Our crews inspect power lines, bridges and plant by day and by night. They need an industrial quadcopter drone with a gimbal camera and a gimbal searchlight, sold as a premium product in which reliability comes before price.

1. Volume: 15,000 a year.
2. Payload rating 2.7 kg, camera and searchlight included. Ready to fly with both, the aircraft weighs no more than 8 kg.
3. Diagonally opposite motors are 895 mm apart, to suit our calibration stand. Standing height is at most 430 mm.
4. Packed for transport, with propellers and both heads off, it fits a case floor of 600 x 480 mm.
5. It hovers for at least 25 minutes with both heads aboard and the searchlight lit.
6. If a battery fails in flight, it can still land under power.
7. The camera head gives 20-times zoom, a thermal picture and ranging to 1 km. It looks from straight down to 25 degrees above the horizon, and pans 270 degrees each way.
8. The searchlight draws at least 50 W. It swings 90 degrees to each side, and from straight down to 20 degrees above the horizon. Both heads work at the same time and point independently.
9. Protection IP45, in air up to 40 °C.
10. It survives a flat landing at 3 g with full payload.
11. It senses obstacles on all six sides, also at night.
12. One person, without tools, can set it up and change batteries, legs and either head.
13. The maker is a die-casting and plastics shop. Its moulds can't unscrew an internal thread, and its circuit boards are glass-epoxy only.

# The design

**What the rotors and legs must carry**

I reckon on 7.8 kg ready to fly, of which the two heads are about 1.6 kg. Full payload adds 1.1 kg: 8.9 kg, or 87 N, which is 22 N a rotor. Climbing and gusts need about twice that, so each arm is designed for 50 N at its motor. A flat 3 g landing puts 3 x 87 = 260 N on the skids, or 130 N a leg.

**Four rotors on an 895 mm diagonal**

The front motors stand about 736 mm apart and the rear ones 635 mm. The closest pair is front and rear on one side, about 577 mm apart. Propellers of 533 mm leave over 40 mm there; 559 mm would leave 18 mm.

The motors hang under the arm tips, with the propellers below. Propellers above would sweep the space where the antennas need a clear sky. Here 85 mm fins stand on the front tips and domes on the rear ones.

Each motor drives its propeller directly. Full thrust asks 1.5 N m at 4,500 rpm: 1.5 x 471 = 707 W, against a peak rating of 850 W. Two 688 bearings, 14 mm apart, carry the 8 mm shaft.

The blades are moulded in PA6-GF30. At full speed a blade pulls 0.030 kg x 0.12 m x 471² = 800 N. Hub and plate hold its 4 mm pivot in double shear, at 800 / (2 x 12.6) = 32 MPa. The root stays flat, 20 x 4.4 mm, until it is outside the hub, so the blade can fold.

**A fold that has no play in flight**

Rigid arms would make the aircraft over 730 mm wide, so they fold. Lift puts 50 N x 304 mm = 15.2 N m on a front fold. On the hinge pin alone, 0.05 mm of play over its 14 mm of bushes would move the rotor by 1 mm.

So the root and the arm's fitting each form half a tube, and a collar wedges the halves together on a 3.5 degree cone. A lever clamp would be faster, but its stroke is fixed, and wear becomes play. An M28 x 2 thread follows the wear. The price is time: each collar travels 24 mm, about four turns on its thread and then a slide.

The arms are bought carbon tubes, 25 x 22 mm. Where the tube begins, the stress is 50 x 258 / 614 mm³ = 21 MPa. Four M3 screws hold each root under the frame, and the inner two carry 50 x 372 / (2 x 14) = 660 N each. The rear arms fold forward first, then the front ones fold back along the body.

**A body built round two batteries**

One large battery would save a case, but its failure would end the flight. Two packs of 219 Wh feed one bus. Stacked, the second would add 84 mm to a body that already comes within 3 mm of the height limit, so they lie side by side and slide in from the rear. A quarter-turn latch bars both. Its disc springs give a detent of 0.4 N m, and a Hall switch keeps the rotors from starting while it is open.

One magnesium casting takes arms, legs and packs. Carbon plates on pillars would be lighter, but every boss and seat would become a separate piece. The deck is 1.8 mm thick, with ribs from the arm bosses to the walls. The metal must run about 250 mm through it, which has to be proved on the first shots.

**Two heads under one nose**

One head behind the other would block its view, so the ports lie side by side, 170 mm apart. The yaw arms sweep radii of about 94 and 66 mm, and pass with some 9 mm between them. The searchlight's head reaches further than its arm when it looks half down, and then clears the camera's arm by under 5 mm. Six silicone dampers separate the heads from the airframe.

All six axes share one direct-drive joint, 36 mm across, with two MR148 bearings. Gears would add backlash that a long zoom shows. Each axis passes close to its load's centre of mass: 0.8 kg x 9.81 x 1.4 mm = 0.011 N m. With friction and acceleration I estimate 0.018 N m at worst, and 0.004 more for the bearings' rubber seals: 0.022, against 0.035 rated and 0.06 peak.

The camera's yaw uses a slip ring rated 1.5 A. The searchlight and the two motors behind its yaw draw up to 63 W / 17 V = 3.7 A, which that ring can't carry, so its yaw has a plain lead and hard stops.

The searchlight's port gives 17 V x 4 A = 68 W. Its LEDs could take 63 W, but its three gimbal motors can draw 5 W each for seconds. That would be 78 W, so the controller holds the searchlight to 68 - 15 = 53 W; the port's peak load is to be tested. Its LEDs stand on a 0.8 mm FR4 board with filled vias. A 0.5 mm silicone pad of 6 W/mK joins it to a finned cooler with a fan; the pad itself costs under 2 K if the heat is spread over its whole face.

**Legs that unplug**

A leg leans 24 degrees, so landing bends it with 130 x sin 24° = 53 N. At the plug that is 53 x 241 = 12.8 N m, or 18 MPa in glass-filled nylon of about 110 MPa. A cone centres the plug, and a quarter-turn collar draws it home.

**Castings, mouldings and the exceptions**

At 15,000 a year, dies pay. Frame, leg sockets, roots, fittings, motor mounts, payload rack and port carriers are castings in AZ91D magnesium, drafted and then drilled. In A380 they would weigh 1.30 kg instead of 0.87. The shop needs a furnace with cover gas for them. They bend about 1.6 times as far as aluminium would, which the landing test has to cover. Bare magnesium corrodes beside steel and carbon, so they are passivated under the paint; how their drilled holes stand rain is to be tested, and so are the arm fittings' threads and the leg sockets' lugs, where the collars can rub the paint off. The gimbals' castings stay in A380, since lighter housings would move the heads' centres of mass off their axes. So do the gimbals' bayonets, which rub, and the propeller hubs. Covers are PC-ABS; the hull, leg plugs and collars are PA6-GF30 for stiffness. The motors' bearings need truer seats than a casting gives, so motor and joint bodies are turned in 6061. Each pair of stereo cameras is bonded to a stamped aluminium bar, which keeps its base and aim. The arm collar's thread is cut on a lathe, since the moulds can't unscrew it.

**Leads inside the structure**

Each arm tube carries two AWG16 supply wires, a CAN pair and an antenna cable, behind a 15 A fuse. Grommets hold them on both sides of the fold. Gimbal leads run through the hollow joint shafts.

**Assembly and service**

Leg sockets, power board and arms go onto the frame first. Hull, avionics, nose, top and belly follow, then the payload rack, heads, legs, packs and propellers. The belly comes off only after the rack, which is five more screws at a repair.

**Check against the brief**

Volume: dies and moulds suit it, but that the shop's machines can make 15,000 sets a year isn't shown; cycle times and cost have to be worked out. Payload: thrust is met, 200 N against 87 N. Full-payload hover asks 1.5 x 22 / 50 = 0.66 N m. A 9 mm stack is rated for only 0.65, so the motors have 10 mm, rated for 0.65 x 10 / 9 = 0.72. Heavier heads load the front pair more, so motor heating is to be tested. The 1.1 kg beyond these two heads has no mount of its own, and must come as heavier heads. Mass: by calculation about 7.8 kg against 8. That is a narrow margin for casting walls, paint and leads, so the first aircraft has to be weighed. With aluminium castings throughout and 2.43 kg of cells it would be 8.7 kg. Magnesium saves 0.43 kg, and cells a fifth smaller save 0.2 x 2.43 = 0.49 kg, while the longer motors add 0.05 kg: 8.7 - 0.43 - 0.49 + 0.05 = 7.8 kg.

Motor diagonal: met, 895 mm. Height: met, 427.3 mm nominal. Struts 3 mm longer would reach 430 mm and leave nothing for tolerances; these leave 3 x cos 24° = 2.7 mm. Folded: met, about 523 x 416 mm.

Hover: at 8.7 kg it would draw 21 A, so at 7.8 kg it draws 21 x (7.8 / 8.7)^1.5 = 17.8 A. 438 Wh / (17.8 A x 46.2 V + 53 W) gives 30 minutes to empty, to be tested. One battery: missed. To sink at 1 m/s from 120 m, the usual legal ceiling, takes 120 s. The battery's fuses pass 30 A, but its switches bear 21 A for only about 90 s by estimate. The lit searchlight adds 53 W / 46.2 V = 1.1 A. With these heads that makes 18.9 A, borne for 90 x (21 / 18.9)² = 111 s. Only with the searchlight off is it 90 x (21 / 17.8)² = 125 s, which is a landing, not a flight home; to be tested. Full payload draws 21 x (8.9 / 8.7)^1.5 + 1.1 = 22.8 A, which cuts it to 90 x (21 / 22.8)² = 76 s. The packs need stronger switches that bear 23 A for 120 s; which ones, and how the pack board sheds their heat, has to be worked out. A pack that shorts is a further risk: in flight the diodes between packs and bus are bridged, so the sound pack's fuses could blow too. The bridge must open before they do, and how fast that is remains to be settled.

Camera: met by the modules' ratings, 23-times zoom and 1,200 m; it pitches from 120 down to 30 up and pans 320 each way. Searchlight: its angles are met, 99 degrees each side, 99 down and 23 up. It draws 53 W less what its joint boards take; whether 50 W are left is to be tested. Independent pointing is to be tested, since damper sway may use up the gap between the searchlight's head and the camera's arm; if it does, the ports must move apart.

IP45: the sealed body is to be tested, and so are both heads, whose vents have only mesh. The rotor motors miss the 4, which must keep out a 1 mm wire: they have open vents of 6 and 8 mm, and a 1.5 mm gap between base and magnet ring. They need mesh and a gap under 1 mm, and how they then stay cool has to be worked out. The gimbal joints have only a 0.4 mm gap and may miss the 5, which must withstand a water jet. So their boards and windings are coated, and their bearings are sealed stainless ones; that water then does no harm, there or in the rotor motors, is to be tested with a jet. Air at 40 °C: met by the searchlight by calculation. At 63 W its LEDs would run about 100 K above the air. Held to 53 W they reach about 40 + 100 x 53 / 63 = 124 °C, so LEDs rated for 150 °C are chosen, and a thermistor dims them only above 140 °C. This and the other electronics are to be tested.

Landing: to be tested. The leg plug holds by calculation, but strut, socket, frame and rack aren't proved. Obstacles: six stereo pairs and six infrared rangers cover all sides; night range is to be tested. Tool-free handling: met for arms, batteries, legs and heads, though four threaded collars make unfolding slow. Missed by the propellers, which come off for the case and need a key for two screws each. A sprung bayonet must replace them; how it locks against lift and braking has to be worked out, and its hold is to be tested.

The model that follows has neither the stronger pack switches, nor the propellers' bayonet, nor the rotor motors' mesh and narrower gap. Each answers a demand of the brief, so all hold up its release, the pack switches first.

design.py (build123d, millimetres) builds the pieces and their assembly, and ends with product, the parts list, where each made piece names the folder of its shop programs. Its other words: bodies: what moves as one, the first standing still; joins: how the copies of a body hold; joints: a tree, each at 0 in the pose drawn; flexible: thin and springy; stops: copies that meet at the end of a range; springs: their two ends; order: each copy with the way it comes from, and how far; show: about six seconds of the product at work; yearly: how many are made in a year; spec: the ratings, loads, sizes and flows of such a product; drives: what moves each axis; tools: tool points with their payload; balances: it walks, flies, swims or balances; harnesses: wires and cables with their ends, holds and runs, cut to length. Part 1 of 4:

FILE: design.py
"""Folding inspection quadcopter, 895 mm between motors, with a gimbal camera and a gimbal searchlight."""
import math
from functools import cache

from build123d import *


DRAFT, WALL, TAP_DEPTH = 1, 1.8, 9

# Body, as drawn; the finished aircraft is set down by FLOOR_Z
BELLY_Z, SEAM_Z, SHELF_Z, DECK_Z, TRAY_Z, RIM_Z, TOP_Z = 250, 281, 283, 300, 388, 414, 426
HALF_WIDTH, NOSE_Y, BULKHEAD_Y, BAY_Y, SPINE_Y, TAIL_Y, SPINE_HALF = 65, -130, -94, -38, 122, 138, 10
SHELF_Y, CHIN_Z, BELLY_ROUND, FOOT_COVE = NOSE_Y + WALL + 0.05, 256, 4.5, 18
SEAL_GAP, SEAL_T, DECK_RECESS = 1, 1.5, 0.6
# Half plans of belly, deck and shelf: x, y and each corner's blend. The belly's shoulders are cut off where the arm roots begin
BELLY_PLAN = [(35, NOSE_Y, 40), (58, -140.4, 8), (HALF_WIDTH, -125, 8), (HALF_WIDTH, 78, 30), (75, 110, 8), (62, 124.3, 8), (38, 115.5, 22)]
DECK_PLAN = [(HALF_WIDTH, BULKHEAD_Y, 3), (HALF_WIDTH, 78, 30), (67.3, 85.3, 3), (44, 117.7, 3), (38, 115.5, 22)]
SHELF_PLAN = [(50.3, SHELF_Y, 1), (64.5, -100.9, 2), (64.5, -90, 2)]
BELLY_POSTS = [(-56, -85), (56, -85), (-21, 106), (21, 106)]
RACK_POSTS = [(-57, -32), (57, -32), (0, -62)]
HULL_SCREWS = [(-56, -85), (56, -85), (-56, -60), (56, -60), (0, 54), (0, 108)]
COVER_SCREWS = [(x, y) for x in (-53, 53) for y in (-28, 60, 108)]
SHELF_RIBS = [((-35.5, -123), (35.5, -123)), ((35, -123.2), (58.2, -99.6)), ((58, -100), (58, -93.4)), ((30.5, -122.8), (30.5, -93.2)),
              ((43, -104), (43, -93.4)), ((42.8, -103.6), (48.2, -109.2))]
DECK_RIBS = [((-28, 103), (28, 103)), ((28, 101), (44, 78.5)), ((44.5, 78), (62.8, 69)), ((44, 78.5), (55.5, 87)), ((28.5, 101), (39.5, 109)), ((55.5, 87), (60.4, 90.5))]
WIRE_WAY, WIRE_WAYS = (38, 22, 4), [(-28, -72), (28, -72)]
NOSE_SCREWS, CHIN_SCREWS, NOSE_SEAT_Y = [(-41, 336), (41, 336)], [(-16, 280), (16, 280)], -119
PILOT_EYE, NOSE_RANGER, NOSE_EYES = (-9, 398), (20, 402), [(-51, 394), (51, 394)]
SENSOR_Z, SIDE_EYES, SIDE_RANGER, TAIL_EYES = 403, (-84, 118), 20, (-44, 44)
SIDE_SEAT, TAIL_SEAT, NOSE_EYE_SEAT = HALF_WIDTH + 0.3 - WALL, TAIL_Y - WALL - 0.2, NOSE_Y + 5.5
BELLY_EYES, BELLY_RANGER, BELLY_LAMP_Y, PORT_SOCKETS = [(-41, 86), (-41, -2)], (4, 96), 76, [(40, -72), (-40, -72)]
TOP_EYES, TOP_RANGER, TOP_LAMP_Y, BUTTON, DATA_SOCKET = [(-44, -80), (44, -80)], (0, -80), 96, (22, 119), (-20, 119)
EYE_D, RANGER_D, RANGER_PITCH, LAMP_PITCH, LAMP_SCREWS = 10, 9, 12, 24, [(-12, -7), (12, -7)]
# Stereo bars: the base of each pair of cameras, how far the bar dips between them, and its two screws
STEREO_BAR, SIDE_BAR, NOSE_BAR = dict(base=88, dip=9, screws=22), dict(base=202, dip=9, screws=80), dict(base=102, dip=14, screws=46)
EYE_DEPTH, BAR_T, BAR_W, BAR_EYE, BAR_BORE = 4, 2, 7, 13.6, 7.6
HULL_GATE = (0, -50)
LAMP_BOARD, LAMP_BOARD_AT = (60, 38), (0, -7)  # its copper sheds the lamps' heat
LOUVRES, LOUVRE_PITCH, LOUVRE_Y, SERVICE_CAP = 9, 4.5, -90, (0, 44)
INLET_AT, OUTLET_X, SIDE_OUTLETS, DUCT_Y, LENS_FLAT = (-66, 350), 25, (72, 94), -15.5, 0.8
POWER_BOARD, POWER_Z, POWER_SCREWS = (100, 100), 291, [(x, y) for x in (-45, 45) for y in (-45, 45)]
POWER_Y, MAIN_Y = -2, 16
MAIN_BOARD, MAIN_Z, MAIN_SCREWS = (96, 176), 396, [(x, y) for x in (-43, 43) for y in (-36, 82)]
SINK, SINK_FINS, SINK_SCREWS, FAN_SCREWS = (52, 50, 10), 9, [(-22, -20), (22, 20)], [(-16, 16), (16, -16)]
PROCESSOR_W, PROCESSOR_H, SPACER_H = 23, 2.5, 3.5
SINK_Z = MAIN_Z + 1.6 + SPACER_H
RADIO_AT, RTK_AT, IMU_AT = (0, -108, SHELF_Z), (0, 80, DECK_Z - WALL), (0, -50, DECK_Z + WALL)

# Battery packs and latch
PACK, PACK_X, PACK_Y, PACK_Z, PACK_SEAM = (58, 166, 84), 41, 48.5, 302, 58
UPPER_RUNNERS, LOWER_RUNNERS = (-15.5, 15.5), (-18, 15.5)  # any way round but the right one, a runner meets the end of a rail
CELLS, CELL_PAD, PACK_VENT = (42.4, 133, 74.5), (41.4, 130, 6, 4), (0, -68)
PACK_BOARD, PACK_BOARD_Y, PACK_BOARD_Z, PACK_PITCH, PACK_TABS = (44, 70), -55, 40, 6, [(15, 28), (-15, 28)]
PACK_TAPS, TAB_HOLE, TAP_HOLE = [(17 - 34 * (k % 2), 4 - 3 * k) for k in range(2, 13)], 3, 1.2
PACK_PLUG_Z, LATCH_Z, LATCH_Y, LATCH_STOP, LATCH_WEB, SOCKET_SCREW_X = 50, 345, 132, 8.6, 3, 16
DETENT, PLUG_FLANGE = 0.5, 1.2
LATCH_SPRING, LATCH_MAGNET_X, LATCH_SENSOR = 2, -10, (-1.5, LATCH_Z + 9)  # opening the latch swings its magnet down, away from the sensor

# Arms: hinge point, heading, length to the motor, the root's seam with the body, its bolts, the hinge pin's side, and the root's corners at the seam
FRONT_ARM = dict(hinge=(97, -143, 266), heading=-27.5, length=304, seam=-47, bolts=(-68, -82), side=1, flare=[(-15.8, -13.5), (18.2, -13.5), (23, 20.6), (-16.4, 20.6)])
REAR_ARM = dict(hinge=(85, 124.5, 272), heading=35.5, length=284, seam=-36, bolts=(-46, -60), side=-1, flare=[(-19.4, -20), (17, -20), (18.2, 17.5), (-21.4, 17.5)])
ARM_RISE, HINGE_ROLL, PIN_Y, PIN_D, EAR_Y, EAR_HALF, BOX_PARTING = 3, 12, 20.5, 5, 13.5, 2.5, 37
ROOT_END, ROOT_SQUARE, ROOT_ROUND, ROOT_SKIN, ROOT_LAP, ROOT_STATIONS = -18, 30, 4, 2.2, 0.02, (0, 0.5, 1)
LOCK_ANGLE, COLLAR_MOUTH, RING_X, TROUGH_D, TROUGH_DRAFT = 3.5, 7.5, 31.5, 23.2, 0.6
LOCK_THREAD, LOCK_PITCH, LOCK_RELIEF, LOCK_DRAW = 28, 2, 3, 2  # M28 x 2, its relief, and the collar's travel to spare
FOLDS, HEEL_SEAT = {"front": 119, "rear": 105.5}, 14.6
STUB_D, TONGUE, SHOULDER, TUBE_START, TUBE_END = 29.5, 28, 35, 46, -14
TUBE_D, TUBE_BORE, LUG_IN, LUG_OUT, COLLAR_END = 25, 22, 7.6, 12.5, 46
COLLAR_RING, GRIP_R, GRIP_SPAN, GRIP_WIDTH, GRIP_GROOVES, GRIP_TURN = 19, 19.7, (11.5, 41), 24, 3, 20
KNUCKLE, BUSH_D, BUSH_FLANGE, TUBE_KEY, KEY_LENGTH, SPIGOT = 6, 7, 1, 3, 6, 36

# Arm tips, about the crossing of tube and motor axes
MOTOR_Z, CLAMP_END, CLAMP_Y, FRONT_LUGS, REAR_LUGS = -27, -42, 17.5, (-23, -4), (-36, -23, -4)
TIP_SEAM, TIP_GAP = [(-70, 0), (20, 0), (29, -18), (29.5, -25), (60, -25)], 0.6
DOME_X, DOME_Z, DOME_SCREWS = 26, 36, [(-8, -8), (-8, 8)]
ESC_BOARD, ESC_X, ESC_Z, ESC_SCREWS = (42, 31), 6.5, -19, [(-6.5, -12.5), (-6.5, 12.5)]

# Rotor motor and propeller, down from the motor's top face
BELL_D, BELL_Z, MOTOR_PCD, PHASE_X, SHAFT_D, HUB_SCREW_Y = 67, -27, 32, 23, 8, 12
ROTOR_BEARINGS, PHASE_PITCH = (-4, -18), 3.4
ROTOR_SEAT, JOINT_SEAT = 15.99 / 2, 13.99 / 2  # press seats of the 688 and MR148 bearings
PIVOT_X, PIVOT_D, HUB_T, PLATE_T, BLADE_T, BLADE_GAP, PROP_D, PROP_PITCH = 22, 4, 4.5, 2, 4.4, 6, 533, 254
PIVOT_HEAD_D, PIVOT_SUNK, PIVOT_LENGTH = 7, 2.6, 10
SHANK_W, SHANK_END = 20, 34  # the blade's flat root: its width, and the radius at which it begins to fair into the airfoil
BLADE_STATIONS = [0, 0.2, 0.45, 0.7, 0.9, 1]
# radius, chord seen from above, thickness, share of the full pitch angle, sweep, fullness (1 a flat bar, 0 the airfoil)
BLADE_ROWS = [(SHANK_END, SHANK_W, BLADE_T, 0, 0, 1), (40, 20.5, BLADE_T, 0.01, 0, 0.95), (46, 22.5, BLADE_T, 0.1, 0, 0.85), (56, 30, BLADE_T, 0.5, -1, 0.6),
              (70, 42, 4.2, 0.85, -3, 0.2), (95, 49, 4, 1, -4, 0), (130, 47, 3.6, 1, -4, 0),
              (170, 41, 3, 1, -3, 0), (210, 33, 2.4, 1, -3, 0), (245, 24, 1.8, 1, -4, 0), (PROP_D / 2, 11, 1.2, 1, -7, 0)]

# Legs, along the strut from the skid's axis. As drawn, the skids stand on FLOOR_Z, which keeps the top that far below the height limit
FLOOR_Z = 2.74
SKID_X, SKID_Y, SKID_Z, SKID_D, SKID_LENGTH, LEG_LEAN = 191.78, 12, 15.74, 20, 304, 24
STRUT_START, STRUT_END, SOCKET_MOUTH, SOCKET_LUG, SOCKET_SHOULDER = 15, 241, 244, 260, 271
LEG_TURN, SOCKET_FACE, SOCKET_T, SOCKET_SCREWS = 90, 66, 4, [(y, z) for y in (-21, 21) for z in (274, 293)]

# Twin payload rack
PORT_X, PORT_Y, PORT_Z, RACK_Z, RACK_STEP, RACK_T, RACK_W, STAY_W, DAMPER_LEAN, DAMPER_H = 85, -105, 232, 242.6, 9, 4.5, 5.2, 3.8, 40, 15
DAMPER_EYES = [(0, -56, 12), (75, 28, 3.5), (-75, 28, 3.5)]  # from the port
CUP_D, CUP_LIP, CUP_BACK, CUP_CHAMFER, NECK_LENGTH, NECK_RISE, CARRIER_T, CARRIER_LEG_W = 16.4, -3.8, 4, 0.6, 22, 2.6, 2.4, 4.8
RACK_NODES = [(26, -138), (103, -128), (112, -111)]  # where its struts meet
CARRIER_LEGS = [(0, -13), (9, 10), (-9, 10)]  # where each leg leaves the port's dome
RING_PCD, BAYONET_TURN, PLUG_FOOT, PIN_AT, PIN_Z = 39, 40, -9.6, 30, -2.6
PORT_LUGS = {90: 8.5, 210: 6, 330: 6}  # angle and width: the wide one lets a gimbal in one way only

# Gimbal joint, one size for all six axes
JOINT_D, JOINT_H, JOINT_PCD, JOINT_LEADS, JOINT_BEARINGS, YAW_Z, BOARD_LIFT = 36, 16, 22, 12, (3.5, 12), 197, 3.4
JOINT_INLET, JOINT_OUTLET, CUP_SCREWS = 5.6, -7.2, (70, 180, 290)  # uneven, so that a cup goes on one way
STOP_R, STOP_D, STOP_Z, SEGMENT, SEGMENT_T, SEGMENT_TAB = 15.2, 2, 10.5, (14.2, 16.45), 1.5, 3
# Each axis as the controller swings it; the hard stops lie OVERTRAVEL beyond. The camera pans on a slip ring, and only the controller ends its swing.
# LEVEL: how each rotor stands on its stator when the head looks ahead
SWINGS = {"camera yaw": (-320, 320), "camera roll": (-90, 60), "camera pitch": (-120, 30), "light yaw": (-99, 99), "light roll": (-90, 60), "light pitch": (-99, 23)}
OVERTRAVEL, SLIP_RING = 10, "camera yaw"
LEVEL = {"yaw": 90, "roll": -90, "pitch": 180}
# Elbows: their joint, reach to the stator seat, drop to its axis, width, depths of the first leg, the second leg and the pod, inner chamfer, and the radii of the bar's edges and the pod's rim.
# A yoke also has the head's offset, and how far the pitch axis lies ahead of the head's middle: all three axes pass near the centre of mass
CAMERA_ARM = dict(joint="camera yaw", reach=78, drop=100, width=20, leg=9, back=13, pod=14, bevel=30, edge=4, rim=4.6)
CAMERA_YOKE = dict(joint="camera roll", reach=46, drop=78, width=28, leg=14, back=14.4, pod=15, bevel=8, edge=5.5, rim=5.5, pitch="camera pitch", head=2, ahead=5.5, stub=19)
LIGHT_ARM = dict(joint="light yaw", reach=52, drop=86, width=20, leg=9, back=11, pod=12, bevel=22, edge=5, rim=5.8)
LIGHT_YOKE = dict(joint="light roll", reach=38, drop=53, width=20, leg=8, back=9, pod=14, bevel=12, edge=3, rim=2, pitch="light pitch", head=5, ahead=0)
IDLE_ARM = {**CAMERA_YOKE, "reach": 56, "back": 11, "pod": 13.5, "rim": 4.5}
IDLE_JOINT, IDLE_LAP, IDLE_SCREWS = -30, 3, [(-25, -6), (-25, 6)]
IDLE_PIN_D, IDLE_PIN_LENGTH, IDLE_SHOULDER, IDLE_STOCK = 7.96, 3.6, 2, 0.3  # the journal of the idle bearing, and its machining stock
COVER_T, LID_GAP, OUTER_BEND, INNER_BEND = 1.2, 0.9, 14, 6

# Heads: z forward, y up, x along the pitch axis
CAMERA, CAMERA_X, CAMERA_BACK, CAMERA_SEAM, CAMERA_FACE, CAMERA_DIP = (95, 70), 4, -45, 42, 50, 10
ZOOM, THERMAL, WIDE, LASER, CAMERA_VENT = (-13, -3), (30, -14), (6, 26), (28.5, 21), (26, -33)
CAMERA_SCREWS = [(-37.5, -29), (-37.5, 29), (46.5, -29), (46.5, 29)]
ZOOM_SCREWS, THERMAL_SCREWS = [(-20, 20), (2, 20), (-20, -14), (2, -14)], [(22, -6), (38, -6)]
LASER_SCREWS, LASER_BACK = [(21, 13), (34, 13), (27.5, 33)], 7.3
CAMERA_BOARD, CAMERA_BOARD_SCREWS, TRIM_WEIGHT, TRIM_AT = (66, 52), [(-29, -22), (29, 22)], (40, 20, 4), (-8.5, 19)
LIGHT, LIGHT_X, LIGHT_BACK, LIGHT_SEAM, LIGHT_FACE, LIGHT_DIP = (76, 72), 3, -26, 21, 26, 3
LENS_PITCH, LIGHT_SLOTS, LIGHT_SLOT_PITCH, LIGHT_VENT_Z, LED_Z, LED_INLET = 31.6, 10, 5.6, -11, -2, -8
LIGHT_SCREWS = [(LIGHT_X + x, y) for x in (-33, 33) for y in (-31, 31)]
COOLER_LENGTH, LED_BOARD, LED_T, LED_PAD_T, FAN_BAY = 62, (50, 62), 0.8, 0.5, (55, 45)
LED_SCREWS, COOLER_SCREWS = [(x, y) for x in (-16, 16) for y in (-27.5, 27.5)], [(-16, -27.5), (16, 27.5)]


# ---------------------------------------------------------------- sketches and features

def polar(radius, angle):
    return radius * math.cos(math.radians(angle)), radius * math.sin(math.radians(angle))


def ring_of(diameter, count, start=0):
    return [polar(diameter / 2, start + 360 * k / count) for k in range(count)]


def row_of(count, pitch):
    return [(k - (count - 1) / 2) * pitch for k in range(count)]


def both_sides(half):
    return [*half, *[(-x, *rest) for x, *rest in reversed(half)]]


def outline(points, radius=0):
    if sum(a[0] * b[1] - a[1] * b[0] for a, b in zip(points, [*points[1:], points[0]])) < 0:
        points = points[::-1]
    with BuildSketch() as sketch:
        Polygon(*points, align=None)
        if radius:
            fillet(sketch.vertices(), radius)
    return sketch.sketch


def blended(corners, by=0):
    """An outline of (x, y, radius), each corner with its own blend, moved inward by so much."""
    with BuildSketch() as sketch:
        add(outline([corner[:2] for corner in corners]))
        for x, y, radius in corners:
            if radius:
                fillet(sketch.vertices().sort_by_distance((x, y, 0))[0], radius)
        if by:
            offset(amount=-by, kind=Kind.INTERSECTION)
    return sketch.sketch


def rects(width, height, radius=0, spots=((0, 0),), angle=0):
    with BuildSketch() as sketch:
        with Locations(*spots):
            RectangleRounded(width, height, radius, rotation=angle) if radius else Rectangle(width, height, rotation=angle)
    return sketch.sketch


def span(u0, u1, v0, v1, radius=0):
    return rects(abs(u1 - u0), abs(v1 - v0), radius, [((u0 + u1) / 2, (v0 + v1) / 2)])


def discs(diameter, spots=((0, 0),)):
    with BuildSketch() as sketch:
        with Locations(*spots):
            Circle(diameter / 2)
    return sketch.sketch


def slot(a, b, width):
    with BuildSketch() as sketch:
        with Locations(((a[0] + b[0]) / 2, (a[1] + b[1]) / 2)):
            SlotCenterToCenter(math.dist(a, b), width, rotation=math.degrees(math.atan2(b[1] - a[1], b[0] - a[0])))
    return sketch.sketch


def spokes(inner, outer, width, count, start=0, radius=0):
    with BuildSketch() as sketch:
        with PolarLocations((inner + outer) / 2, count, start):
            RectangleRounded(outer - inner, width, radius) if radius else Rectangle(outer - inner, width)
    return sketch.sketch


def inset(points, by):
    """An anticlockwise polygon with every side moved inward."""
    moved = []
    for before, here, after in zip([points[-1], *points], points, [*points[1:], points[0]]):
        a, b = (Vector(here) - Vector(before)).normalized(), (Vector(after) - Vector(here)).normalized()
        shift = Vector(-a.Y - b.Y, a.X + b.X) * (by / (1 + a.dot(b)))
        moved.append((here[0] + shift.X, here[1] + shift.Y))
    return moved


# A sketch across x is drawn in (y, z), one across y in (x, z)
ACROSS = {"z": (Plane.XY, 1), "x": (Plane.YZ, 1), "y": (Plane.XZ, -1)}


def pad(sketch, start, end, draft=DRAFT, along="z", at=Location(), mode=Mode.ADD):
    """Extrudes a sketch from start to end along an axis, narrowing by the draft as it goes."""
    plane, sign = ACROSS[along]
    prism = extrude(sketch, amount=abs(end - start), dir=(0, 0, 1), taper=draft, mode=Mode.PRIVATE)
    if sign * (end - start) < 0:
        prism = prism.mirror(Plane.XY)
    prism = prism.moved(at * plane.offset(sign * start).location)
    if mode != Mode.PRIVATE:
        add(prism, mode=mode)
    return prism


def pocket(sketch, mouth, floor, draft=DRAFT, along="z", at=Location()):
    return pad(sketch, mouth, floor, draft, along, at, Mode.SUBTRACT)


def pierce(sketch, start, end, along="z", at=Location()):
    return pad(sketch, start, end, 0, along, at, Mode.SUBTRACT)


def trim(sketch, start, end, draft=0, along="z", at=Location()):
    return pad(sketch, start, end, draft, along, at, Mode.INTERSECT)


def turned(profile, at=Location(), mode=Mode.ADD):
    """Revolves a profile of (radius, height) about z."""
    body = revolve(Plane.XZ * outline(profile), Axis.Z, mode=Mode.PRIVATE).moved(at)
    if mode != Mode.PRIVATE:
        add(body, mode=mode)
    return body


def tiers(levels, mode=Mode.ADD):
    """A ruled loft through (height, sketch)."""
    return loft([Plane.XY.offset(z) * sketch for z, sketch in levels], ruled=True, mode=mode)


def mirrored(shape, plane):
    with BuildPart() as twin:
        add(shape)
        mirror(about=plane, mode=Mode.REPLACE)
    return twin.part


def sleeve(outside, bore, start, end):
    with BuildPart() as tube:
        pad(discs(outside), start, end, 0)
        pierce(discs(bore), start, end)
    return tube.part


ALONG_X, FORWARD, REARWARD, OVER = Rot(0, 90, 0), Rot(90, 0, 0), Rot(-90, 0, 0), Rot(0, 180, 0)


def arm_frame(arm, hand):
    """At the fold, x along the arm; hand is 1 on +x, the aircraft's left."""
    x, y, z = arm["hinge"]
    return Pos(hand * x, y, z) * Rot(0, 0, 90 + hand * (arm["heading"] - 90)) * Rot(0, -ARM_RISE, 0)


def hinge_roll(arm, hand=1):
    """Turns +y to the hinge pin. Front arms fold up and back, rear arms down and forward."""
    return Rot((0 if arm["side"] * hand > 0 else 180) + hand * HINGE_ROLL, 0, 0)


def root_bolts(arm):
    return [(x, y) for x in arm["bolts"] for y in (-EAR_Y, EAR_Y)]


def cup_turn(joint):
    """How a joint's cup is turned on its seat, so that its stop segment faces the hub's pin in mid-swing."""
    return -LEVEL[joint.split()[1]] - sum(SWINGS[joint]) / 2


def cup_screws(turn=0):
    return [polar(JOINT_PCD / 2, turn + angle) for angle in CUP_SCREWS]


def damper_frame(eye):
    """In the middle of the rack's eye, z up the damper, which leans away from the port."""
    return Pos(*eye) * Rot(0, 0, math.degrees(math.atan2(eye[1], eye[0]))) * Rot(0, DAMPER_LEAN, 0)


CORNERS = [(FRONT_ARM, 1), (FRONT_ARM, -1), (REAR_ARM, 1), (REAR_ARM, -1)]
STRUT = Pos(SKID_X, 0, SKID_Z) * Rot(0, -LEG_LEAN, 0)
LENS_SEAT, LATCH_AT = Pos(34.2, 0, -6) * Rot(0, 89, 0), Pos(0, LATCH_Y, LATCH_Z) * REARWARD
JOINT_SCREWS = ring_of(JOINT_PCD, 3, 60)


# ---------------------------------------------------------------- body

def ranger_eyes(spot, upright=False):
    return [(spot[0], spot[1] + s) if upright else (spot[0] + s, spot[1]) for s in row_of(2, RANGER_PITCH)]


def keyed(diameter, spots=((0, 0),), turn=0):
    """A lens barrel's hole, with the flat that sets the camera's roll"""
    hole = Rot(0, 0, turn) * (discs(diameter) - span(-diameter, diameter, -diameter, LENS_FLAT - diameter / 2))
    with BuildSketch() as sketch:
        with Locations(*spots):
            add(hole)
    return sketch.sketch


# Each stereo bar's frame lies on the backs of its two cameras, z outward
TOP_BAR_AT = Pos(0, TOP_EYES[0][1], TOP_Z - WALL - EYE_DEPTH)
BELLY_BAR_AT = Pos(BELLY_EYES[0][0], BELLY_EYES[0][1] - STEREO_BAR["base"] / 2, BELLY_Z + WALL + EYE_DEPTH) * Rot(0, 0, -90) * OVER
NOSE_BAR_AT = Pos(0, NOSE_EYE_SEAT + EYE_DEPTH, NOSE_EYES[0][1]) * FORWARD
HULL_BARS = [(STEREO_BAR, Pos(0, TAIL_SEAT - EYE_DEPTH, SENSOR_Z) * Rot(0, 0, 180) * FORWARD),
             *((SIDE_BAR, Pos(hand * (SIDE_SEAT - EYE_DEPTH), sum(SIDE_EYES) / 2, SENSOR_Z) * Rot(0, 0, 90 * hand) * FORWARD) for hand in (1, -1))]


def bar_screws(bar):
    return [(x, -bar["dip"]) for x in row_of(2, bar["screws"])]


def bar_corners(bar):
    """A stereo bar's outline, with each corner's radius: an eye behind each camera, and a cranked beam that passes the sensor between them."""
    end, dip, eye, half = bar["base"] / 2, bar["dip"], BAR_EYE / 2, BAR_W / 2
    crank, mitre = end - 13, half * math.tan(math.radians(22.5))
    lower = [(crank - dip + mitre, -dip - half, 3), (crank + mitre, -half, 2), (end - 6.2, -half, 1), (end - 2.9, -eye, 6), (end + eye, -eye, eye - 0.1)]
    return both_sides([*lower, *[(x, -y, r) for x, y, r in lower[:1:-1]], (crank - mitre, half, 3), (crank - dip - mitre, half - dip, 2)])


def make_stereo_bar(bar):
    """Both cameras of a pair are bonded to it, so that metal keeps their base and their aim. It is tapped, except in the nose, whose face shows no screw"""
    with BuildPart() as plate:
        pad(blended(bar_corners(bar)), 0, -BAR_T, 0)
        pierce(discs(BAR_BORE, [(x, 0) for x in row_of(2, bar["base"])]), 0, -BAR_T)
        pierce(discs(2.5 if bar is NOSE_BAR else 2, bar_screws(bar)), 0, -BAR_T)
    return plate.part


def bar_posts(at):
    """Two posts on a cover, through which screws draw a stereo bar up."""
    pad(discs(4.8, bar_screws(STEREO_BAR)), EYE_DEPTH, 0, at=at)
    pierce(discs(2.4, bar_screws(STEREO_BAR)), EYE_DEPTH + WALL, 0, at=at)


def dished(sketch, mouth, floor, draft):
    """A pocket whose floor meets its walls in a fillet of half a wall."""
    with BuildPart() as room:
        pad(sketch, mouth, floor, draft)
        fillet(room.edges().group_by(Axis.Z)[0 if floor < mouth else -1], WALL / 2)
    add(room.part, mode=Mode.SUBTRACT)


def wire_way(by, spots=((0, 0),)):
    width, length, radius = WIRE_WAY
    return rects(width + 2 * by, length + 2 * by, radius + by, spots)


def rails(runners, y):
    return [(hand * PACK_X + x - math.copysign(2.5, x), y) for hand in (1, -1) for x in runners]


def leg_pad(by=0):
    top = DECK_Z - WALL + 1
    return outline(inset([(SKID_Y - 28, top), (SKID_Y - 26, 268), (SKID_Y + 26, 268), (SKID_Y + 28, top)], -by))


def lamp_spots(y):
    return [(x, y) for x in row_of(3, LAMP_PITCH)]


def make_centre_frame(machined=True):
    """Carries arms, legs and packs."""
    under = DECK_Z - WALL
    with BuildPart() as frame:
        pad(blended(both_sides(DECK_PLAN)), SEAM_Z, DECK_Z, 1.5)
        pad(blended(both_sides(SHELF_PLAN)), SEAM_Z, SHELF_Z, 0)
        pocket(blended(both_sides(DECK_PLAN), 2), SEAM_Z, under, 1.5)
        for hand in (1, -1):
            pad(leg_pad(), hand * 59.5, hand * SOCKET_FACE, 0, "x")
            pierce(outline([(hand * 59.5, under), (hand * 60.5, 268), (hand * 58, 268), (hand * 58, under)]), SKID_Y - 29, SKID_Y + 29, "y")
            pocket(span(hand * 56, hand * 63.4, SKID_Y - 16, SKID_Y + 16, 2), 267, under, 1.5)
        pad(rects(2.4, 116, 1, rails(LOWER_RUNNERS, 28)), DECK_Z, DECK_Z + 1.6, 2)
        pad(rects(127, 2, 0.8, [(0, -34)]), under, under - 4, 2)
        pad(rects(128, 3.8, 0.5, [(0, SKID_Y + y) for y in row_of(5, 11.5)]), under, under - 5, 2)  # from leg to leg, for a 3 g landing
        pad(span(-2.1, 2.1, BULKHEAD_Y + 1, HULL_SCREWS[4][1], 0.5), under, under - 3, 2)  # a keel, which also leads the melt aft
        pad(discs(6.9, BELLY_POSTS + RACK_POSTS), under, BELLY_Z + WALL, 0.8)
        pad(discs(6.5, HULL_SCREWS[2:]), under, under - 6, 2)
        pad(discs(6, [(x, y + POWER_Y) for x, y in POWER_SCREWS]), under, POWER_Z, 2)
        for x, z in CHIN_SCREWS:
            for face, end in ((SHELF_Z, z + 5), (SEAM_Z, z - 4.5)):
                pad(span(x - 4, x + 4, SHELF_Y, SHELF_Y + 7.5, 1), face, end)
        pad(rects(10, 5, 1.5, [(-30, BULKHEAD_Y + 3.3), (30, BULKHEAD_Y + 3.3)]), under, SEAM_Z, 1)
        # Ribs carry the arms' bending from their bosses across the frame and into its walls
        for ribs, foot, crest in ((SHELF_RIBS, SHELF_Z, DECK_Z - 2.5), (DECK_RIBS, under, SHELF_Z)):
            for k, (a, b) in enumerate(ribs):
                for hand in (1,) if a[0] == -b[0] else (1, -1):
                    pad(slot((hand * a[0], a[1]), (hand * b[0], b[1]), 2.4), foot, crest + (foot - crest) * k / 50)
        pad(discs(5.4, [(-38.5, 112), (38.5, 112)]), under, SEAM_Z, 1)
        for arm, hand in CORNERS:
            at, top = arm_frame(arm, hand), SEAM_Z + 0.5 if arm is FRONT_ARM else under
            for x, y in root_bolts(arm):
                seat = (at * Pos(x, y, EAR_HALF)).position
                pad(slot((seat.X, seat.Y - 0.2), (seat.X, seat.Y + 0.2), 7.5), top, seat.Z - 1, 1)
                pierce(discs(9, [(x, y)]), EAR_HALF, -2, at=at)
        pierce(wire_way(0, WIRE_WAYS), under, DECK_Z)
        pocket(discs(11, [HULL_GATE]), DECK_Z, DECK_Z - DECK_RECESS, 30)  # clears the stub of the hull's sprue
        pierce(rects(20, 7, 1, [RADIO_AT[:2]]), SEAM_Z, SHELF_Z)
        if machined:
            for arm, hand in CORNERS:
                pierce(discs(3, root_bolts(arm)), EAR_HALF, EAR_HALF + TAP_DEPTH, at=arm_frame(arm, hand))
            pierce(discs(3, BELLY_POSTS + RACK_POSTS), BELLY_Z, BELLY_Z + WALL + TAP_DEPTH)
            pierce(discs(3, HULL_SCREWS), DECK_Z, DECK_Z - TAP_DEPTH)
            pierce(discs(2.5, [(x, y + POWER_Y) for x, y in POWER_SCREWS]), POWER_Z, DECK_Z)
            pierce(discs(3, CHIN_SCREWS), NOSE_Y, NOSE_Y + 10, "y")
            for hand in (1, -1):
                pierce(discs(3, [(SKID_Y + y, z) for y, z in SOCKET_SCREWS]), hand * 59, hand * 67, "x")
    return frame.part


def belly_notches(by=SEAL_GAP):
    """Where the belly ends, so much short of the arm roots, the nose's chin and the leg pads."""
    roots = [pad(rects(70, 70), arm["seam"] - by, 0, 0, "x", arm_frame(arm, hand), Mode.PRIVATE) for arm, hand in CORNERS]
    pads = [pad(leg_pad(by), hand * 58, hand * 70, 0, "x", mode=Mode.PRIVATE) for hand in (1, -1)]
    tips = [pad(span(hand * 56, hand * 75, -125, -100), SEAM_Z + 1, BELLY_Z + BELLY_ROUND + 0.5, 8.5, mode=Mode.PRIVATE) for hand in (1, -1) if by > 0]  # blunt the side walls' ends; the seal runs on
    return [*roots, *pads, *tips, pad(span(-60, 60, NOSE_Y - 20, NOSE_Y + 6), CHIN_Z - by, DECK_Z, 0, mode=Mode.PRIVATE)]


def belly_form(wall):
    """The belly's skin, or the room that a wall leaves in it."""
    with BuildPart() as form:
        pad(blended(both_sides(BELLY_PLAN), wall), SEAM_Z + 1, BELLY_Z + wall)
        fillet(form.edges().group_by(Axis.Z)[0], BELLY_ROUND - wall)
    return form.part


def belly_shell(gap):
    """The belly's wall, ending so far short of frame, roots, chin and pads."""
    with BuildPart() as shell:
        add(belly_form(0))
        add(belly_form(WALL), mode=Mode.SUBTRACT)
        pierce(rects(200, 300), SEAM_Z - gap, DECK_Z)
        add(belly_notches(gap), mode=Mode.SUBTRACT)
    return shell.part


def make_belly_seal():
    """One strip round the belly's rim and through its notches; the belly's screws squeeze it by a third, and it is drawn 0.4 into what it presses on."""
    with BuildPart() as gap:
        pad(rects(200, 300), SEAM_Z - SEAL_GAP, DECK_Z, 0)
        add(belly_notches())
    with BuildPart() as seal:
        add(belly_shell(-0.4))
        add(gap.part, mode=Mode.INTERSECT)
    return seal.part


def make_belly_cover():
    floor = BELLY_Z + WALL
    with BuildPart() as belly:
        add(belly_shell(SEAL_GAP))
        # Sensor plinths, air inlet between two ribs, accessory rails, service cap, label field and the seam of the lamp panel
        pad(discs(15, BELLY_EYES), BELLY_Z, BELLY_Z - 2, 15)
        pad(slot(*ranger_eyes(BELLY_RANGER), 14), BELLY_Z, BELLY_Z - 2, 15)
        pierce(rects(2.4, 32, 1, [(x, LOUVRE_Y) for x in row_of(LOUVRES, LOUVRE_PITCH)]), BELLY_Z, floor)
        pad(rects(1.6, 48, 0.7, [(-26, LOUVRE_Y - 8), (26, LOUVRE_Y - 8)]), BELLY_Z, BELLY_Z - 1.2, 10)
        pad(rects(10, 54, 3, [(-16, 2), (16, 2)]), BELLY_Z, BELLY_Z - 1, 10)
        pierce(rects(3.5, 32, 1.5, [(-16, -5), (16, -5)]), BELLY_Z - 1, BELLY_Z + 0.4)
        pierce(discs(3, [(x, 23) for x in (-18.2, -13.8, 13.8, 18.2)]), BELLY_Z - 1, BELLY_Z + 0.4)
        pad(discs(17, [SERVICE_CAP]), BELLY_Z, BELLY_Z - 2, 15)
        pocket(discs(13.5, [SERVICE_CAP]), floor, BELLY_Z, 15)
        pierce(rects(24, 12, 1, [(25, 47)]), BELLY_Z, BELLY_Z + 0.5)
        pierce(rects(112, 1.2, 0, [(0, 61)]), BELLY_Z, BELLY_Z + 0.5)
        lamp_bosses = [(x, BELLY_LAMP_Y + y) for x, y in LAMP_SCREWS]
        pad(discs(4.6, lamp_bosses), floor, floor + 4.5)
        pierce(discs(1.7, lamp_bosses), floor + 4.5, floor - 0.4)
        pierce(discs(15.2, lamp_spots(BELLY_LAMP_Y)), BELLY_Z, floor)
        pierce(keyed(EYE_D + 0.1, BELLY_EYES), BELLY_Z - 2, floor)
        bar_posts(BELLY_BAR_AT)
        pierce(discs(RANGER_D + 0.2, ranger_eyes(BELLY_RANGER)), BELLY_Z - 2, floor)
        pierce(rects(8.2, 14.2, 2, PORT_SOCKETS), BELLY_Z, floor)
        pierce(discs(3.4, BELLY_POSTS + RACK_POSTS), BELLY_Z, floor)
    return belly.part


def nose_front(wall):
    return outline(inset(both_sides([(HALF_WIDTH + 0.4, SHELF_Z - 2 * wall), (HALF_WIDTH + 0.4, RIM_Z + 4), (HALF_WIDTH - 7, TOP_Z)]), wall), 4 - wall)


def nose_form(wall):
    """The nose's skin, or the room that a wall leaves in it."""
    plan = both_sides([(35, NOSE_Y), (HALF_WIDTH + 3, -96), (HALF_WIDTH + 3, -70)])
    with BuildPart() as form:
        pad(nose_front(wall), BULKHEAD_Y, NOSE_Y - 1, 1, "y")
        trim(outline(inset(plan, wall), 10 - wall), SEAM_Z, TOP_Z + 2)
        brow = [(NOSE_Y - 5, SEAM_Z - 5), (-80, SEAM_Z - 5), (-80, TOP_Z + 5), (NOSE_Y + 8, TOP_Z + 5), (NOSE_Y - 5, TOP_Z - 8)]
        trim(outline(inset(brow, wall)), -80, 80, along="x")
    return form.part


def nose_foot(wall):
    """The nose runs down to the belly as a chin, and flares forward and outward into both arm roots."""
    toe, top = FRONT_ARM["seam"] - 0.3, FRONT_ARM["flare"][-1][1]
    cove = [(toe + 9, -30, 0), (toe + 9, top - 1.6, 0), (toe - 9.5, top + 1.8, FOOT_COVE), (toe - 24, top + 30, 0), (-110, top + 30, 0), (-110, -30, 0)]
    at = arm_frame(FRONT_ARM, 1)
    with BuildPart() as foot:
        pad(blended(cove, wall), -50, 40, 0, "y", at)
        pierce(rects(120, 120), toe, 0, "x", at)
        trim(blended(both_sides(BELLY_PLAN), wall) & span(0, HALF_WIDTH - 0.5 - wall, NOSE_Y - 20, BULKHEAD_Y), CHIN_Z - wall, DECK_Z + 10)
        brow = foot.edges().filter_by_position(Axis.Z, SHELF_Z - wall, DECK_Z + 9).filter_by_position(Axis.Y, NOSE_Y - 20, NOSE_Y + wall + 0.1).filter_by(Axis.Z, reverse=True)
        fillet(brow, ROOT_ROUND - 0.5 - wall)
        mirror(about=Plane.YZ)
    return foot.part


def make_nose_cover():
    face = NOSE_Y - 5
    with BuildPart() as nose:
        add(nose_form(0))
        # The cheeks lie a step below the brow and the foot
        cheeks = pad(rects(30, 72, 4, [(-55, 334), (55, 334)]), NOSE_Y, -101, 0, "y", mode=Mode.PRIVATE)
        add(cheeks - nose_form(0).moved(Pos(0, 0.7, 0)), mode=Mode.SUBTRACT)
        pad(discs(31, [PILOT_EYE]), NOSE_Y + 1, face, 14, "y")
        pad(slot(*ranger_eyes(NOSE_RANGER, True), 17), NOSE_Y + 1, face, 10, "y")
        pad(discs(19, NOSE_EYES), -101, NOSE_Y + 2, 2, "y")
        add(nose_foot(0))
        add([nose_form(WALL), nose_foot(WALL)], mode=Mode.SUBTRACT)
        # Under the shelf only the chin is left, between the two roots
        under = pad(span(-80, 80, BELLY_Z, SHELF_Z + 0.4), BULKHEAD_Y, NOSE_Y - 10, 0.6, "y", mode=Mode.PRIVATE)
        chin = pad(outline(both_sides([(48, BELLY_Z), (46.4, SHELF_Z + 2)])), NOSE_Y + 6, NOSE_Y - 10, 0, "y", mode=Mode.PRIVATE)
        add(under - (chin - pad(blended(both_sides(BELLY_PLAN), WALL), BELLY_Z, DECK_Z, 0, mode=Mode.PRIVATE)), mode=Mode.SUBTRACT)
        pad(discs(10.5, NOSE_SCREWS), NOSE_Y + 2.5, NOSE_SEAT_Y + 2, 1, "y")
        for x, z in NOSE_SCREWS:
            pocket(slot((x, z - 0.2), (x, z + 0.2), 7), NOSE_Y, NOSE_SEAT_Y - 1, 1, "y")
        pocket(discs(26, [PILOT_EYE]), NOSE_Y + WALL, face + 2, 8, "y")
        pocket(slot(*ranger_eyes(NOSE_RANGER, True), 12.6), NOSE_Y + WALL, face + 3, 2, "y")
        for x, z in NOSE_EYES:
            pocket(slot((x, z - 0.2), (x, z + 0.2), 15), -100, NOSE_EYE_SEAT, 1, "y")
        pocket(rects(NOSE_BAR["base"], BAR_W + 1.2), -16, 0, at=NOSE_BAR_AT)
        pad(discs(4.4, bar_screws(NOSE_BAR)), 8, 0, at=NOSE_BAR_AT)
        pocket(discs(1.8, bar_screws(NOSE_BAR)), 0, 7.5, 0.5, at=NOSE_BAR_AT)
        # Each lens looks out of a dished rim
        pocket(discs(26, [PILOT_EYE]), face, face + 0.7, 40, "y")
        pocket(slot(*ranger_eyes(NOSE_RANGER, True), 12.6), face, face + 0.6, 30, "y")
        pocket(discs(14.6, NOSE_EYES), NOSE_Y + 2, NOSE_Y + 3.6, 35, "y")
        pierce(keyed(21.1, [PILOT_EYE]), face, NOSE_Y, "y")
        pierce(discs(RANGER_D + 0.2, ranger_eyes(NOSE_RANGER, True)), face, NOSE_Y, "y")
        pierce(keyed(EYE_D + 0.1, NOSE_EYES), NOSE_Y, NOSE_Y + 6, "y")
        pierce(discs(3.4, NOSE_SCREWS + CHIN_SCREWS), NOSE_Y, NOSE_SEAT_Y + 3, "y")
        pierce(span(-80, 80, BULKHEAD_Y - SEAL_GAP, 0), SEAM_Z, TOP_Z + 1)
    return nose.part


def detent_ridge(play):
    return outline(both_sides([(DETENT + 0.2 + play, 0), (0.2, DETENT + play)]))

def make_upper_hull():
    """Tower, spine and avionics tray in one moulding; the packs lie beside the spine."""
    lean, half, tray = 0.6, HALF_WIDTH + 0.5, TRAY_Z + WALL
    with BuildPart() as hull:
        pad(span(-half, half, BULKHEAD_Y - 20, TAIL_Y, 10), RIM_Z, DECK_Z, lean)
        trim(span(-80, 80, BULKHEAD_Y, 160), DECK_Z, RIM_Z)
        bays = both_sides([(SPINE_HALF, SPINE_Y), (SPINE_HALF, BAY_Y), (90, BAY_Y), (90, 170)])
        dished(outline(bays, 3), DECK_Z, TRAY_Z, lean)
        room = [(half - WALL, BULKHEAD_Y + 1.4), (half - WALL, TAIL_Y - 8), (half - 8, TAIL_Y - WALL)]
        dished(outline(both_sides(room), 3), RIM_Z, tray, lean)
        well = [(half - 2.2, BULKHEAD_Y + 1.8), (half - 2.2, BAY_Y - 0.9), (SPINE_HALF - 0.9, BAY_Y - 0.9), (SPINE_HALF - 0.9, SPINE_Y - 0.9)]
        dished(outline(both_sides(well), 3), tray + 1, DECK_Z + WALL, lean)
        pad(rects(2.4, 150, 1, rails(UPPER_RUNNERS, 48)), TRAY_Z, TRAY_Z - 1.6, 0)
        # Ribs stop each pack before its contacts bottom
        home = PACK_Y - PACK[1] / 2 + 0.2
        pad(rects(2.4, home - BAY_Y, 0.8, [(hand * PACK_X + x, (home + BAY_Y) / 2) for hand in (1, -1) for x in (-21.5, 21.5)]), TRAY_Z, PACK_Z + PACK_SEAM - 4, lean)
        # A wall across spine and tray parts the fan's intake from its outlet
        baffle = outline([(DUCT_Y + y, z) for y, z in both_sides([(1.5, DECK_Z + WALL), (0.6, MAIN_Z - 0.5)])])
        pad(baffle, 0.5 - SPINE_HALF, SPINE_HALF - 0.5, 0, "x")
        pad(baffle & span(-80, 80, tray, RIM_Z), 1.6 - half, half - 1.6, 0, "x")
        # Each stereo bar is drawn onto two ribs, and the side ones cross that wall in a notch
        for bar, at in HULL_BARS:
            floor = tray - SENSOR_Z
            pad(rects(4.6, EYE_DEPTH + 1, 0.5, [(x, (EYE_DEPTH + 1) / 2) for x, y in bar_screws(bar)]), floor, 2.6 - bar["dip"], lean, "y", at)
            pierce(discs(2.4, bar_screws(bar)), 0, EYE_DEPTH + 3, at=at)
        for hand in (1, -1):
            pocket(rects(BAR_T + 1, 5, 0, [(hand * (SIDE_SEAT - EYE_DEPTH - BAR_T / 2), DUCT_Y)]), MAIN_Z, tray + 0.4, 2)
        # A fence sets the inertial unit's heading
        for size, spots in (((1.2, 12), [(x, IMU_AT[1]) for x in (-11.7, 11.7)]), ((12, 1.2), [(0, IMU_AT[1] - 9.7)])):
            pad(rects(*size, 0.5, spots), IMU_AT[2], IMU_AT[2] + 2, 0)
        pierce(wire_way(2.2, WIRE_WAYS), DECK_Z, DECK_Z + DECK_RECESS)
        pad(discs(6.4, COVER_SCREWS), tray, RIM_Z, lean)
        pocket(discs(2.4, COVER_SCREWS), RIM_Z, tray + 2, 0.5)
        board_bosses = [(x, y + MAIN_Y) for x, y in MAIN_SCREWS]
        pad(discs(5, board_bosses), tray, MAIN_Z)
        pierce(discs(1.7, board_bosses), MAIN_Z, tray)
        pierce(wire_way(0, WIRE_WAYS), DECK_Z, DECK_Z + WALL)
        pierce(discs(3.4, HULL_SCREWS), DECK_Z, DECK_Z + WALL)
        # Bulkhead: the nose's bosses, and windows for its leads
        pad(discs(6, NOSE_SCREWS), BULKHEAD_Y, NOSE_SEAT_Y + 2, lean, "y")
        pocket(discs(2.4, NOSE_SCREWS), NOSE_SEAT_Y + 2, BULKHEAD_Y - 1, 0.5, "y")
        pocket(span(-56, 56, BULKHEAD_Y - 3, BULKHEAD_Y + 6, 1), RIM_Z, 384)
        pierce(span(-40, 40, 305, 325, 4), BULKHEAD_Y, BULKHEAD_Y + 4, "y")
        for hand in (1, -1):
            pad(discs(16, [(y, SENSOR_Z) for y in SIDE_EYES]), hand * 65, hand * 67.6, 15, "x")
            pad(slot(*ranger_eyes((SIDE_RANGER, SENSOR_Z)), 15), hand * 65, hand * 67.6, 15, "x")
            pierce(keyed(EYE_D + 0.1, [(y, SENSOR_Z) for y in SIDE_EYES], -90), hand * 62, hand * 68, "x")
            pierce(discs(RANGER_D + 0.2, ranger_eyes((SIDE_RANGER, SENSOR_Z))), hand * 62, hand * 68, "x")
            pierce(rects(30, 2.4, 1, [(INLET_AT[0], INLET_AT[1] + z) for z in row_of(7, 6)]), hand * 61, hand * 66, "x")
            pierce(rects(2.4, 14, 1, [(s + y, SENSOR_Z) for s in SIDE_OUTLETS for y in row_of(4, LOUVRE_PITCH)]), hand * 62, hand * 68, "x")
            plug = (hand * PACK_X, PACK_Z + PACK_PLUG_Z)
            pierce(rects(24.4, 12.4, 1, [plug]), BAY_Y - 3, BAY_Y + 2, "y")
            pierce(discs(2.9, [(plug[0] + s * SOCKET_SCREW_X, plug[1]) for s in (-1, 1)]), BAY_Y - 3, BAY_Y + 2, "y")
        # Tail: sensors, air outlets, the latch's pivot, its stop pin and its detent
        pad(discs(16, [(x, SENSOR_Z) for x in TAIL_EYES]), TAIL_Y - 0.5, TAIL_Y + 2.1, 15, "y")
        pad(slot(*ranger_eyes((0, SENSOR_Z)), 15), TAIL_Y - 0.5, TAIL_Y + 2.1, 15, "y")
        pierce(keyed(EYE_D + 0.1, [(x, SENSOR_Z) for x in TAIL_EYES], 180), TAIL_Y - 3, TAIL_Y + 3, "y")
        pierce(discs(RANGER_D + 0.2, ranger_eyes((0, SENSOR_Z))), TAIL_Y - 3, TAIL_Y + 3, "y")
        pierce(rects(2.4, 14, 1, [(s + x, SENSOR_Z) for s in (-OUTLET_X, OUTLET_X) for x in row_of(4, LOUVRE_PITCH)]), TAIL_Y - 3, TAIL_Y + 1, "y")
        pad(discs(11, [(0, LATCH_Z)]), SPINE_Y, LATCH_Y, 1, "y")
        pad(slot((0, LATCH_Z), (0, LATCH_Z + LATCH_STOP), 4.4), SPINE_Y, LATCH_Y, 1, "y")  # backs the pin
        pierce(discs(5, [(0, LATCH_Z)]), LATCH_Y, SPINE_Y + 0.5, "y")
        pad(discs(3.4, [(0, LATCH_Z + LATCH_STOP)]), LATCH_Y, LATCH_Y + 2, 1, "y")
        for hand in (1, -1):
            pad(detent_ridge(0), hand * 3, hand * 5.2, 0, "x", LATCH_AT)
    return hull.part


def top_plan(by):
    half = HALF_WIDTH + 0.5
    return span(by - half, half - by, BULKHEAD_Y - 20, TAIL_Y - by, 10 - by / 2)


def make_top_cover():
    """Its bosses stand on the hull's and set the seal's squeeze. Its top is"""
    under = TOP_Z - WALL
    with BuildPart() as room:
        tiers([(RIM_Z + SEAL_GAP, top_plan(WALL)), (RIM_Z + 3.3, top_plan(2.1)), (under, top_plan(8.3))])
        fillet(room.edges().group_by(Axis.Z)[-1], WALL)
        fillet(room.edges().filter_by_position(Axis.Z, RIM_Z + 3, RIM_Z + 4), WALL)
    with BuildPart() as cover:
        tiers([(RIM_Z + SEAL_GAP, top_plan(0)), (RIM_Z + 4, top_plan(0.3)), (TOP_Z, top_plan(7.5))])
        pad(span(-36, 36, -56, 76, 12), TOP_Z, TOP_Z + 4, 40)
        add(room.part, mode=Mode.SUBTRACT)
        dished(span(-35.2, 35.2, -55.2, 75.2, 11.2), under, under + 4, 40)
        trim(span(-80, 80, BULKHEAD_Y, 160), RIM_Z, TOP_Z + 5)
        pad(discs(9.6, COVER_SCREWS), under + 0.5, RIM_Z)
        pocket(discs(6.6, COVER_SCREWS), TOP_Z, RIM_Z + 2.5)
        pierce(discs(3.2, COVER_SCREWS), RIM_Z, RIM_Z + 3)
        pad(discs(15, TOP_EYES), TOP_Z, TOP_Z + 2, 15)
        bar_posts(TOP_BAR_AT)
        pad(slot(*ranger_eyes(TOP_RANGER), 14), TOP_Z, TOP_Z + 2, 15)
        lamp_bosses = [(x, TOP_LAMP_Y + y) for x, y in LAMP_SCREWS]
        pad(discs(4.6, lamp_bosses), under, under - 4.5)
        pierce(discs(1.7, lamp_bosses), under - 4.5, under + 0.4)
        for windows in (keyed(EYE_D + 0.1, TOP_EYES), discs(RANGER_D + 0.2, ranger_eyes(TOP_RANGER)), discs(15.2, lamp_spots(TOP_LAMP_Y)),
                        discs(10.2, [BUTTON]), rects(14.2, 8.2, 2, [DATA_SOCKET])):
            pierce(windows, under, TOP_Z + 2)
    return cover.part


def pack_shell(top):
    """Half a pack's case, from the seam to its top or bottom, with two runners."""
    width, length, height = PACK
    end, way = (height, 1) if top else (0, -1)
    pad(rects(width, length, 6), PACK_SEAM, end - 2 * way, 0.6)
    lost = 2 * abs(end - 2 * way - PACK_SEAM) * math.tan(math.radians(0.6))
    pad(rects(width - lost, length - lost, 6 - lost / 2), end - 2 * way, end, 30)
    dished(rects(width - 3.2, length - 3.2, 4.4), PACK_SEAM, end - way * WALL, 0.6)
    pad(rects(2, length - 14, 0.8, [(x, 0) for x in (UPPER_RUNNERS if top else LOWER_RUNNERS)]), end, end + (1.7 if top else -2), 0)


def make_pack_tray():
    width, length, _ = PACK
    with BuildPart() as tray:
        pack_shell(False)
        pierce(rects(width - 1.6, length - 1.6, 5.2), PACK_SEAM, PACK_SEAM - 1.5)
        pocket(rects(24.4, 10, 1, [(0, -length / 2)]), PACK_SEAM, PACK_PLUG_Z - 6, 0.6)
    return tray.part


def make_pack_lid():
    width, length, _ = PACK
    with BuildPart() as lid:
        pack_shell(True)
        pad(rects(width - 1.7, length - 1.7, 5.15), PACK_SEAM, PACK_SEAM - 1.5, 0)  # the tongue that is welded
        pierce(rects(width - 3.2, length - 3.2, 4.4), PACK_SEAM, PACK_SEAM - 1.5)
        pierce(discs(5, [PACK_VENT]), PACK[2] - WALL, PACK[2])
    return lid.part


def make_battery_latch():
    """A quarter turn lays its bar behind both packs. Open or shut, its disc springs press two grooves onto the hull's ridges: 0.4 N m lifts it out."""
    with BuildSketch() as track:
        SlotArc(Edge.make_circle(LATCH_STOP, start_angle=-90, end_angle=0), 3.7)
    with BuildPart() as latch:
        pad(slot((-24, 0), (24, 0), 18), 0, 10, 3)
        pad(discs(2 * LATCH_STOP + 6), 0, LATCH_WEB, 0)
        pocket(slot((-24, 0), (24, 0), 13), 10, LATCH_WEB, 3)
        pierce(track.sketch, 0, LATCH_WEB)
        for along in "xy":
            pierce(detent_ridge(0.05), -5.6, 5.6, along)
        pierce(discs(PIN_D + 0.2), 0, LATCH_WEB)
    return latch.part


def make_lamp_lens():
    with BuildPart() as lens:
        turned([(5.5, -1), (9, -1), (9, 0), (7.5, 0), (7.5, 1.8), (6.5, 3.4), (4, 4.6), (0, 5), (0, 3), (3.3, 2.6), (5.2, 1.4)])
    return lens.part


def sink_section():
    """The processor's heat sink: thin fins, two thick ones for the fan's screws, a flange at each side, and a pedestal that reaches down to the chip."""
    width, _, height = SINK
    points = both_sides([(-width / 2, 3), (-width / 2, 0), (-PROCESSOR_W / 2 - 1, 0), (-PROCESSOR_W / 2, PROCESSOR_H - SPACER_H)])
    for x, t in reversed([(-16, 5), *[(x, 1.2) for x in row_of(SINK_FINS - 2, 3.6)], (16, 5)]):
        points += [(x + t / 2, 3), (x + t / 2, height), (x - t / 2, height), (x - t / 2, 3)]
    return points


def make_heat_sink():
    with BuildPart() as sink:
        pad(outline(sink_section()), -SINK[1] / 2, SINK[1] / 2, 0, "y")
        pierce(discs(2.5, SINK_SCREWS + FAN_SCREWS), 0, SINK[2])
    return sink.part


def make_fan_duct():
    """A wall from the main board up to the cover, and a hood through which the fan draws from the tower alone"""
    floor, under, side = SINK_Z + SINK[2] + 10, TOP_Z - WALL - 0.3, MAIN_BOARD[0] / 2 + 0.4
    edge = both_sides([(side, MAIN_Z + 2), (side + 0.1, MAIN_Z - 0.3), (63, MAIN_Z - 0.3), (63.2, 417), (57, under), (35, under), (31.6, under + 4)])
    with BuildPart() as duct:
        section = both_sides([(0.55, MAIN_Z - 1), (0.8, floor), (0.7, under + 4)])
        pad(outline([(DUCT_Y + y, z) for y, z in section]), -HALF_WIDTH, HALF_WIDTH, 0, "x")
        trim(outline(edge), DUCT_Y - 2, DUCT_Y + 2, along="y")
        pierce(rects(BAR_T + 1, 4, 0, [(x, MAIN_Z) for x in row_of(2, 2 * (SIDE_SEAT - EYE_DEPTH) - BAR_T)]), DUCT_Y - 2, DUCT_Y + 2, "y")  # over the side stereo bars
        pad(span(-30, 30, DUCT_Y, MAIN_Y + 22), floor, under + 4)
        pocket(span(-28.7, 28.7, DUCT_Y - 5, MAIN_Y + 20.7), under + 4, floor + 1.2)
        pierce(discs(38, [(0, MAIN_Y)]), floor, floor + 2)
        pierce(discs(2.9, [(x, MAIN_Y + y) for x, y in FAN_SCREWS]), floor, floor + 2)
    return duct.part


def make_cell_pad():
    """Gives the cells 8% of room to swell."""
    return make_block(*CELL_PAD)


def make_imu_pad():
    with BuildPart() as cushion:
        pad(rects(22, 18, 3), 0, 3, 0)
    return cushion.part


def bare_board(sketch, holes, hole_d, thickness=1.6):
    with BuildPart() as board:
        pad(sketch, 0, thickness, 0)
        pierce(discs(hole_d, holes), 0, thickness)
    return board.part


def make_power_board():
    return bare_board(rects(*POWER_BOARD, 3), POWER_SCREWS, 2.7)


def make_main_board():
    return bare_board(rects(*MAIN_BOARD, 3), MAIN_SCREWS + SINK_SCREWS, 2.7)


def make_lamp_board():
    return bare_board(rects(*LAMP_BOARD, 2, [LAMP_BOARD_AT]), LAMP_SCREWS, 2.4)


def make_pack_board():
    with BuildPart() as board:
        add(bare_board(rects(*PACK_BOARD, 2), PACK_TABS, TAB_HOLE))
        pierce(discs(TAP_HOLE, PACK_TAPS), 0, 1.6)
    return board.part


def make_motor_board():
    return bare_board(rects(*ESC_BOARD, 3), ESC_SCREWS, 2.4)


def make_camera_board():
    return bare_board(rects(*CAMERA_BOARD, 3), CAMERA_BOARD_SCREWS, 2.2)


def make_led_board():
    return bare_board(rects(*LED_BOARD, 3), LED_SCREWS, 2.7, LED_T)


def make_joint_board():
    with BuildPart() as board:
        add(bare_board(discs(JOINT_D - 4), JOINT_SCREWS, 2.2, 1))
        pierce(discs(7), 0, 1)
    return board.part


# ---------------------------------------------------------------- legs

def leg_seat(depth, play=0):
    """A point (radius, depth) of the socket's bore: a 15 degree cone 3 deep, then a slight taper."""
    return 11.3 - play + (3 - depth) * math.tan(math.radians(15 if depth < 3 else 0.8)), depth


def make_leg_socket(machined=True):
    face = SOCKET_FACE + SOCKET_T
    with BuildPart() as socket:
        turned([(0, SOCKET_MOUTH), (13.5, SOCKET_MOUTH), (14, SOCKET_MOUTH + 0.6), (14, SOCKET_SHOULDER), (16, SOCKET_SHOULDER + 0.1), (16, 297), (14, 303), (9, 307), (0, 308)], STRUT)
        pad(discs(4, [(0, SOCKET_LUG)]), -17, 17, 0, "y", STRUT)
        plate = pad(outline([(0, 267.6), (26, 268.2), (26, 298.8), (0, 299.4), (-26, 298.8), (-26, 268.2)], 4), 60, 75, 0, "x", mode=Mode.PRIVATE)
        add(plate & pad(outline([(60, -27), (face - 0.15, -27), (face + 0.3, 0), (face - 0.15, 27), (60, 27)]), 260, 305, 0, mode=Mode.PRIVATE))
        trim(span(SOCKET_FACE, 130, -40, 40), 200, 320)
        turned([(0, 0), leg_seat(0), leg_seat(3), leg_seat(33), (6, 36), (0, 36)], STRUT * Pos(0, 0, SOCKET_MOUTH), Mode.SUBTRACT)
        pocket(outline(both_sides([(10.6, 284), (10.6, 297), (6, 303)]), 2), -18, 10, 1, "x", STRUT)
        pocket(span(9, 16, -3.03, 3.03), SOCKET_MOUTH, SOCKET_MOUTH + 5.3, 1.5, at=STRUT)  # clocks the leg
        if machined:
            pierce(discs(3.4, SOCKET_SCREWS), SOCKET_FACE, face, "x")
    return socket.part


def make_leg_plug():
    """Bonded into the strut. Its cone seats in the socket's mouth before its flange can, and four crush ribs bed its pilot in the bore."""
    mouth = SOCKET_MOUTH - STRUT_END
    seat = [(r, mouth + depth) for r, depth in (leg_seat(-0.5), leg_seat(2.9), leg_seat(3.5, 0.2), leg_seat(29, 0.2))]
    with BuildPart() as plug:
        turned([(8.8, -32), (10.2, -32), (10.68, -31), (10.97, 0), (14, 0), (14, mouth - 0.5), *seat, (10.3, 33), (8.8, 33), (8.2, 1.5)])
        pad(span(10, 13.6, -3, 3), mouth - 0.5, mouth + 4.6, 1.5)
        pad(spokes(9.6, leg_seat(3, 0.03)[0], 1.4, 4, 45), mouth + 3, mouth + 29, 0.8)
    return plug.part
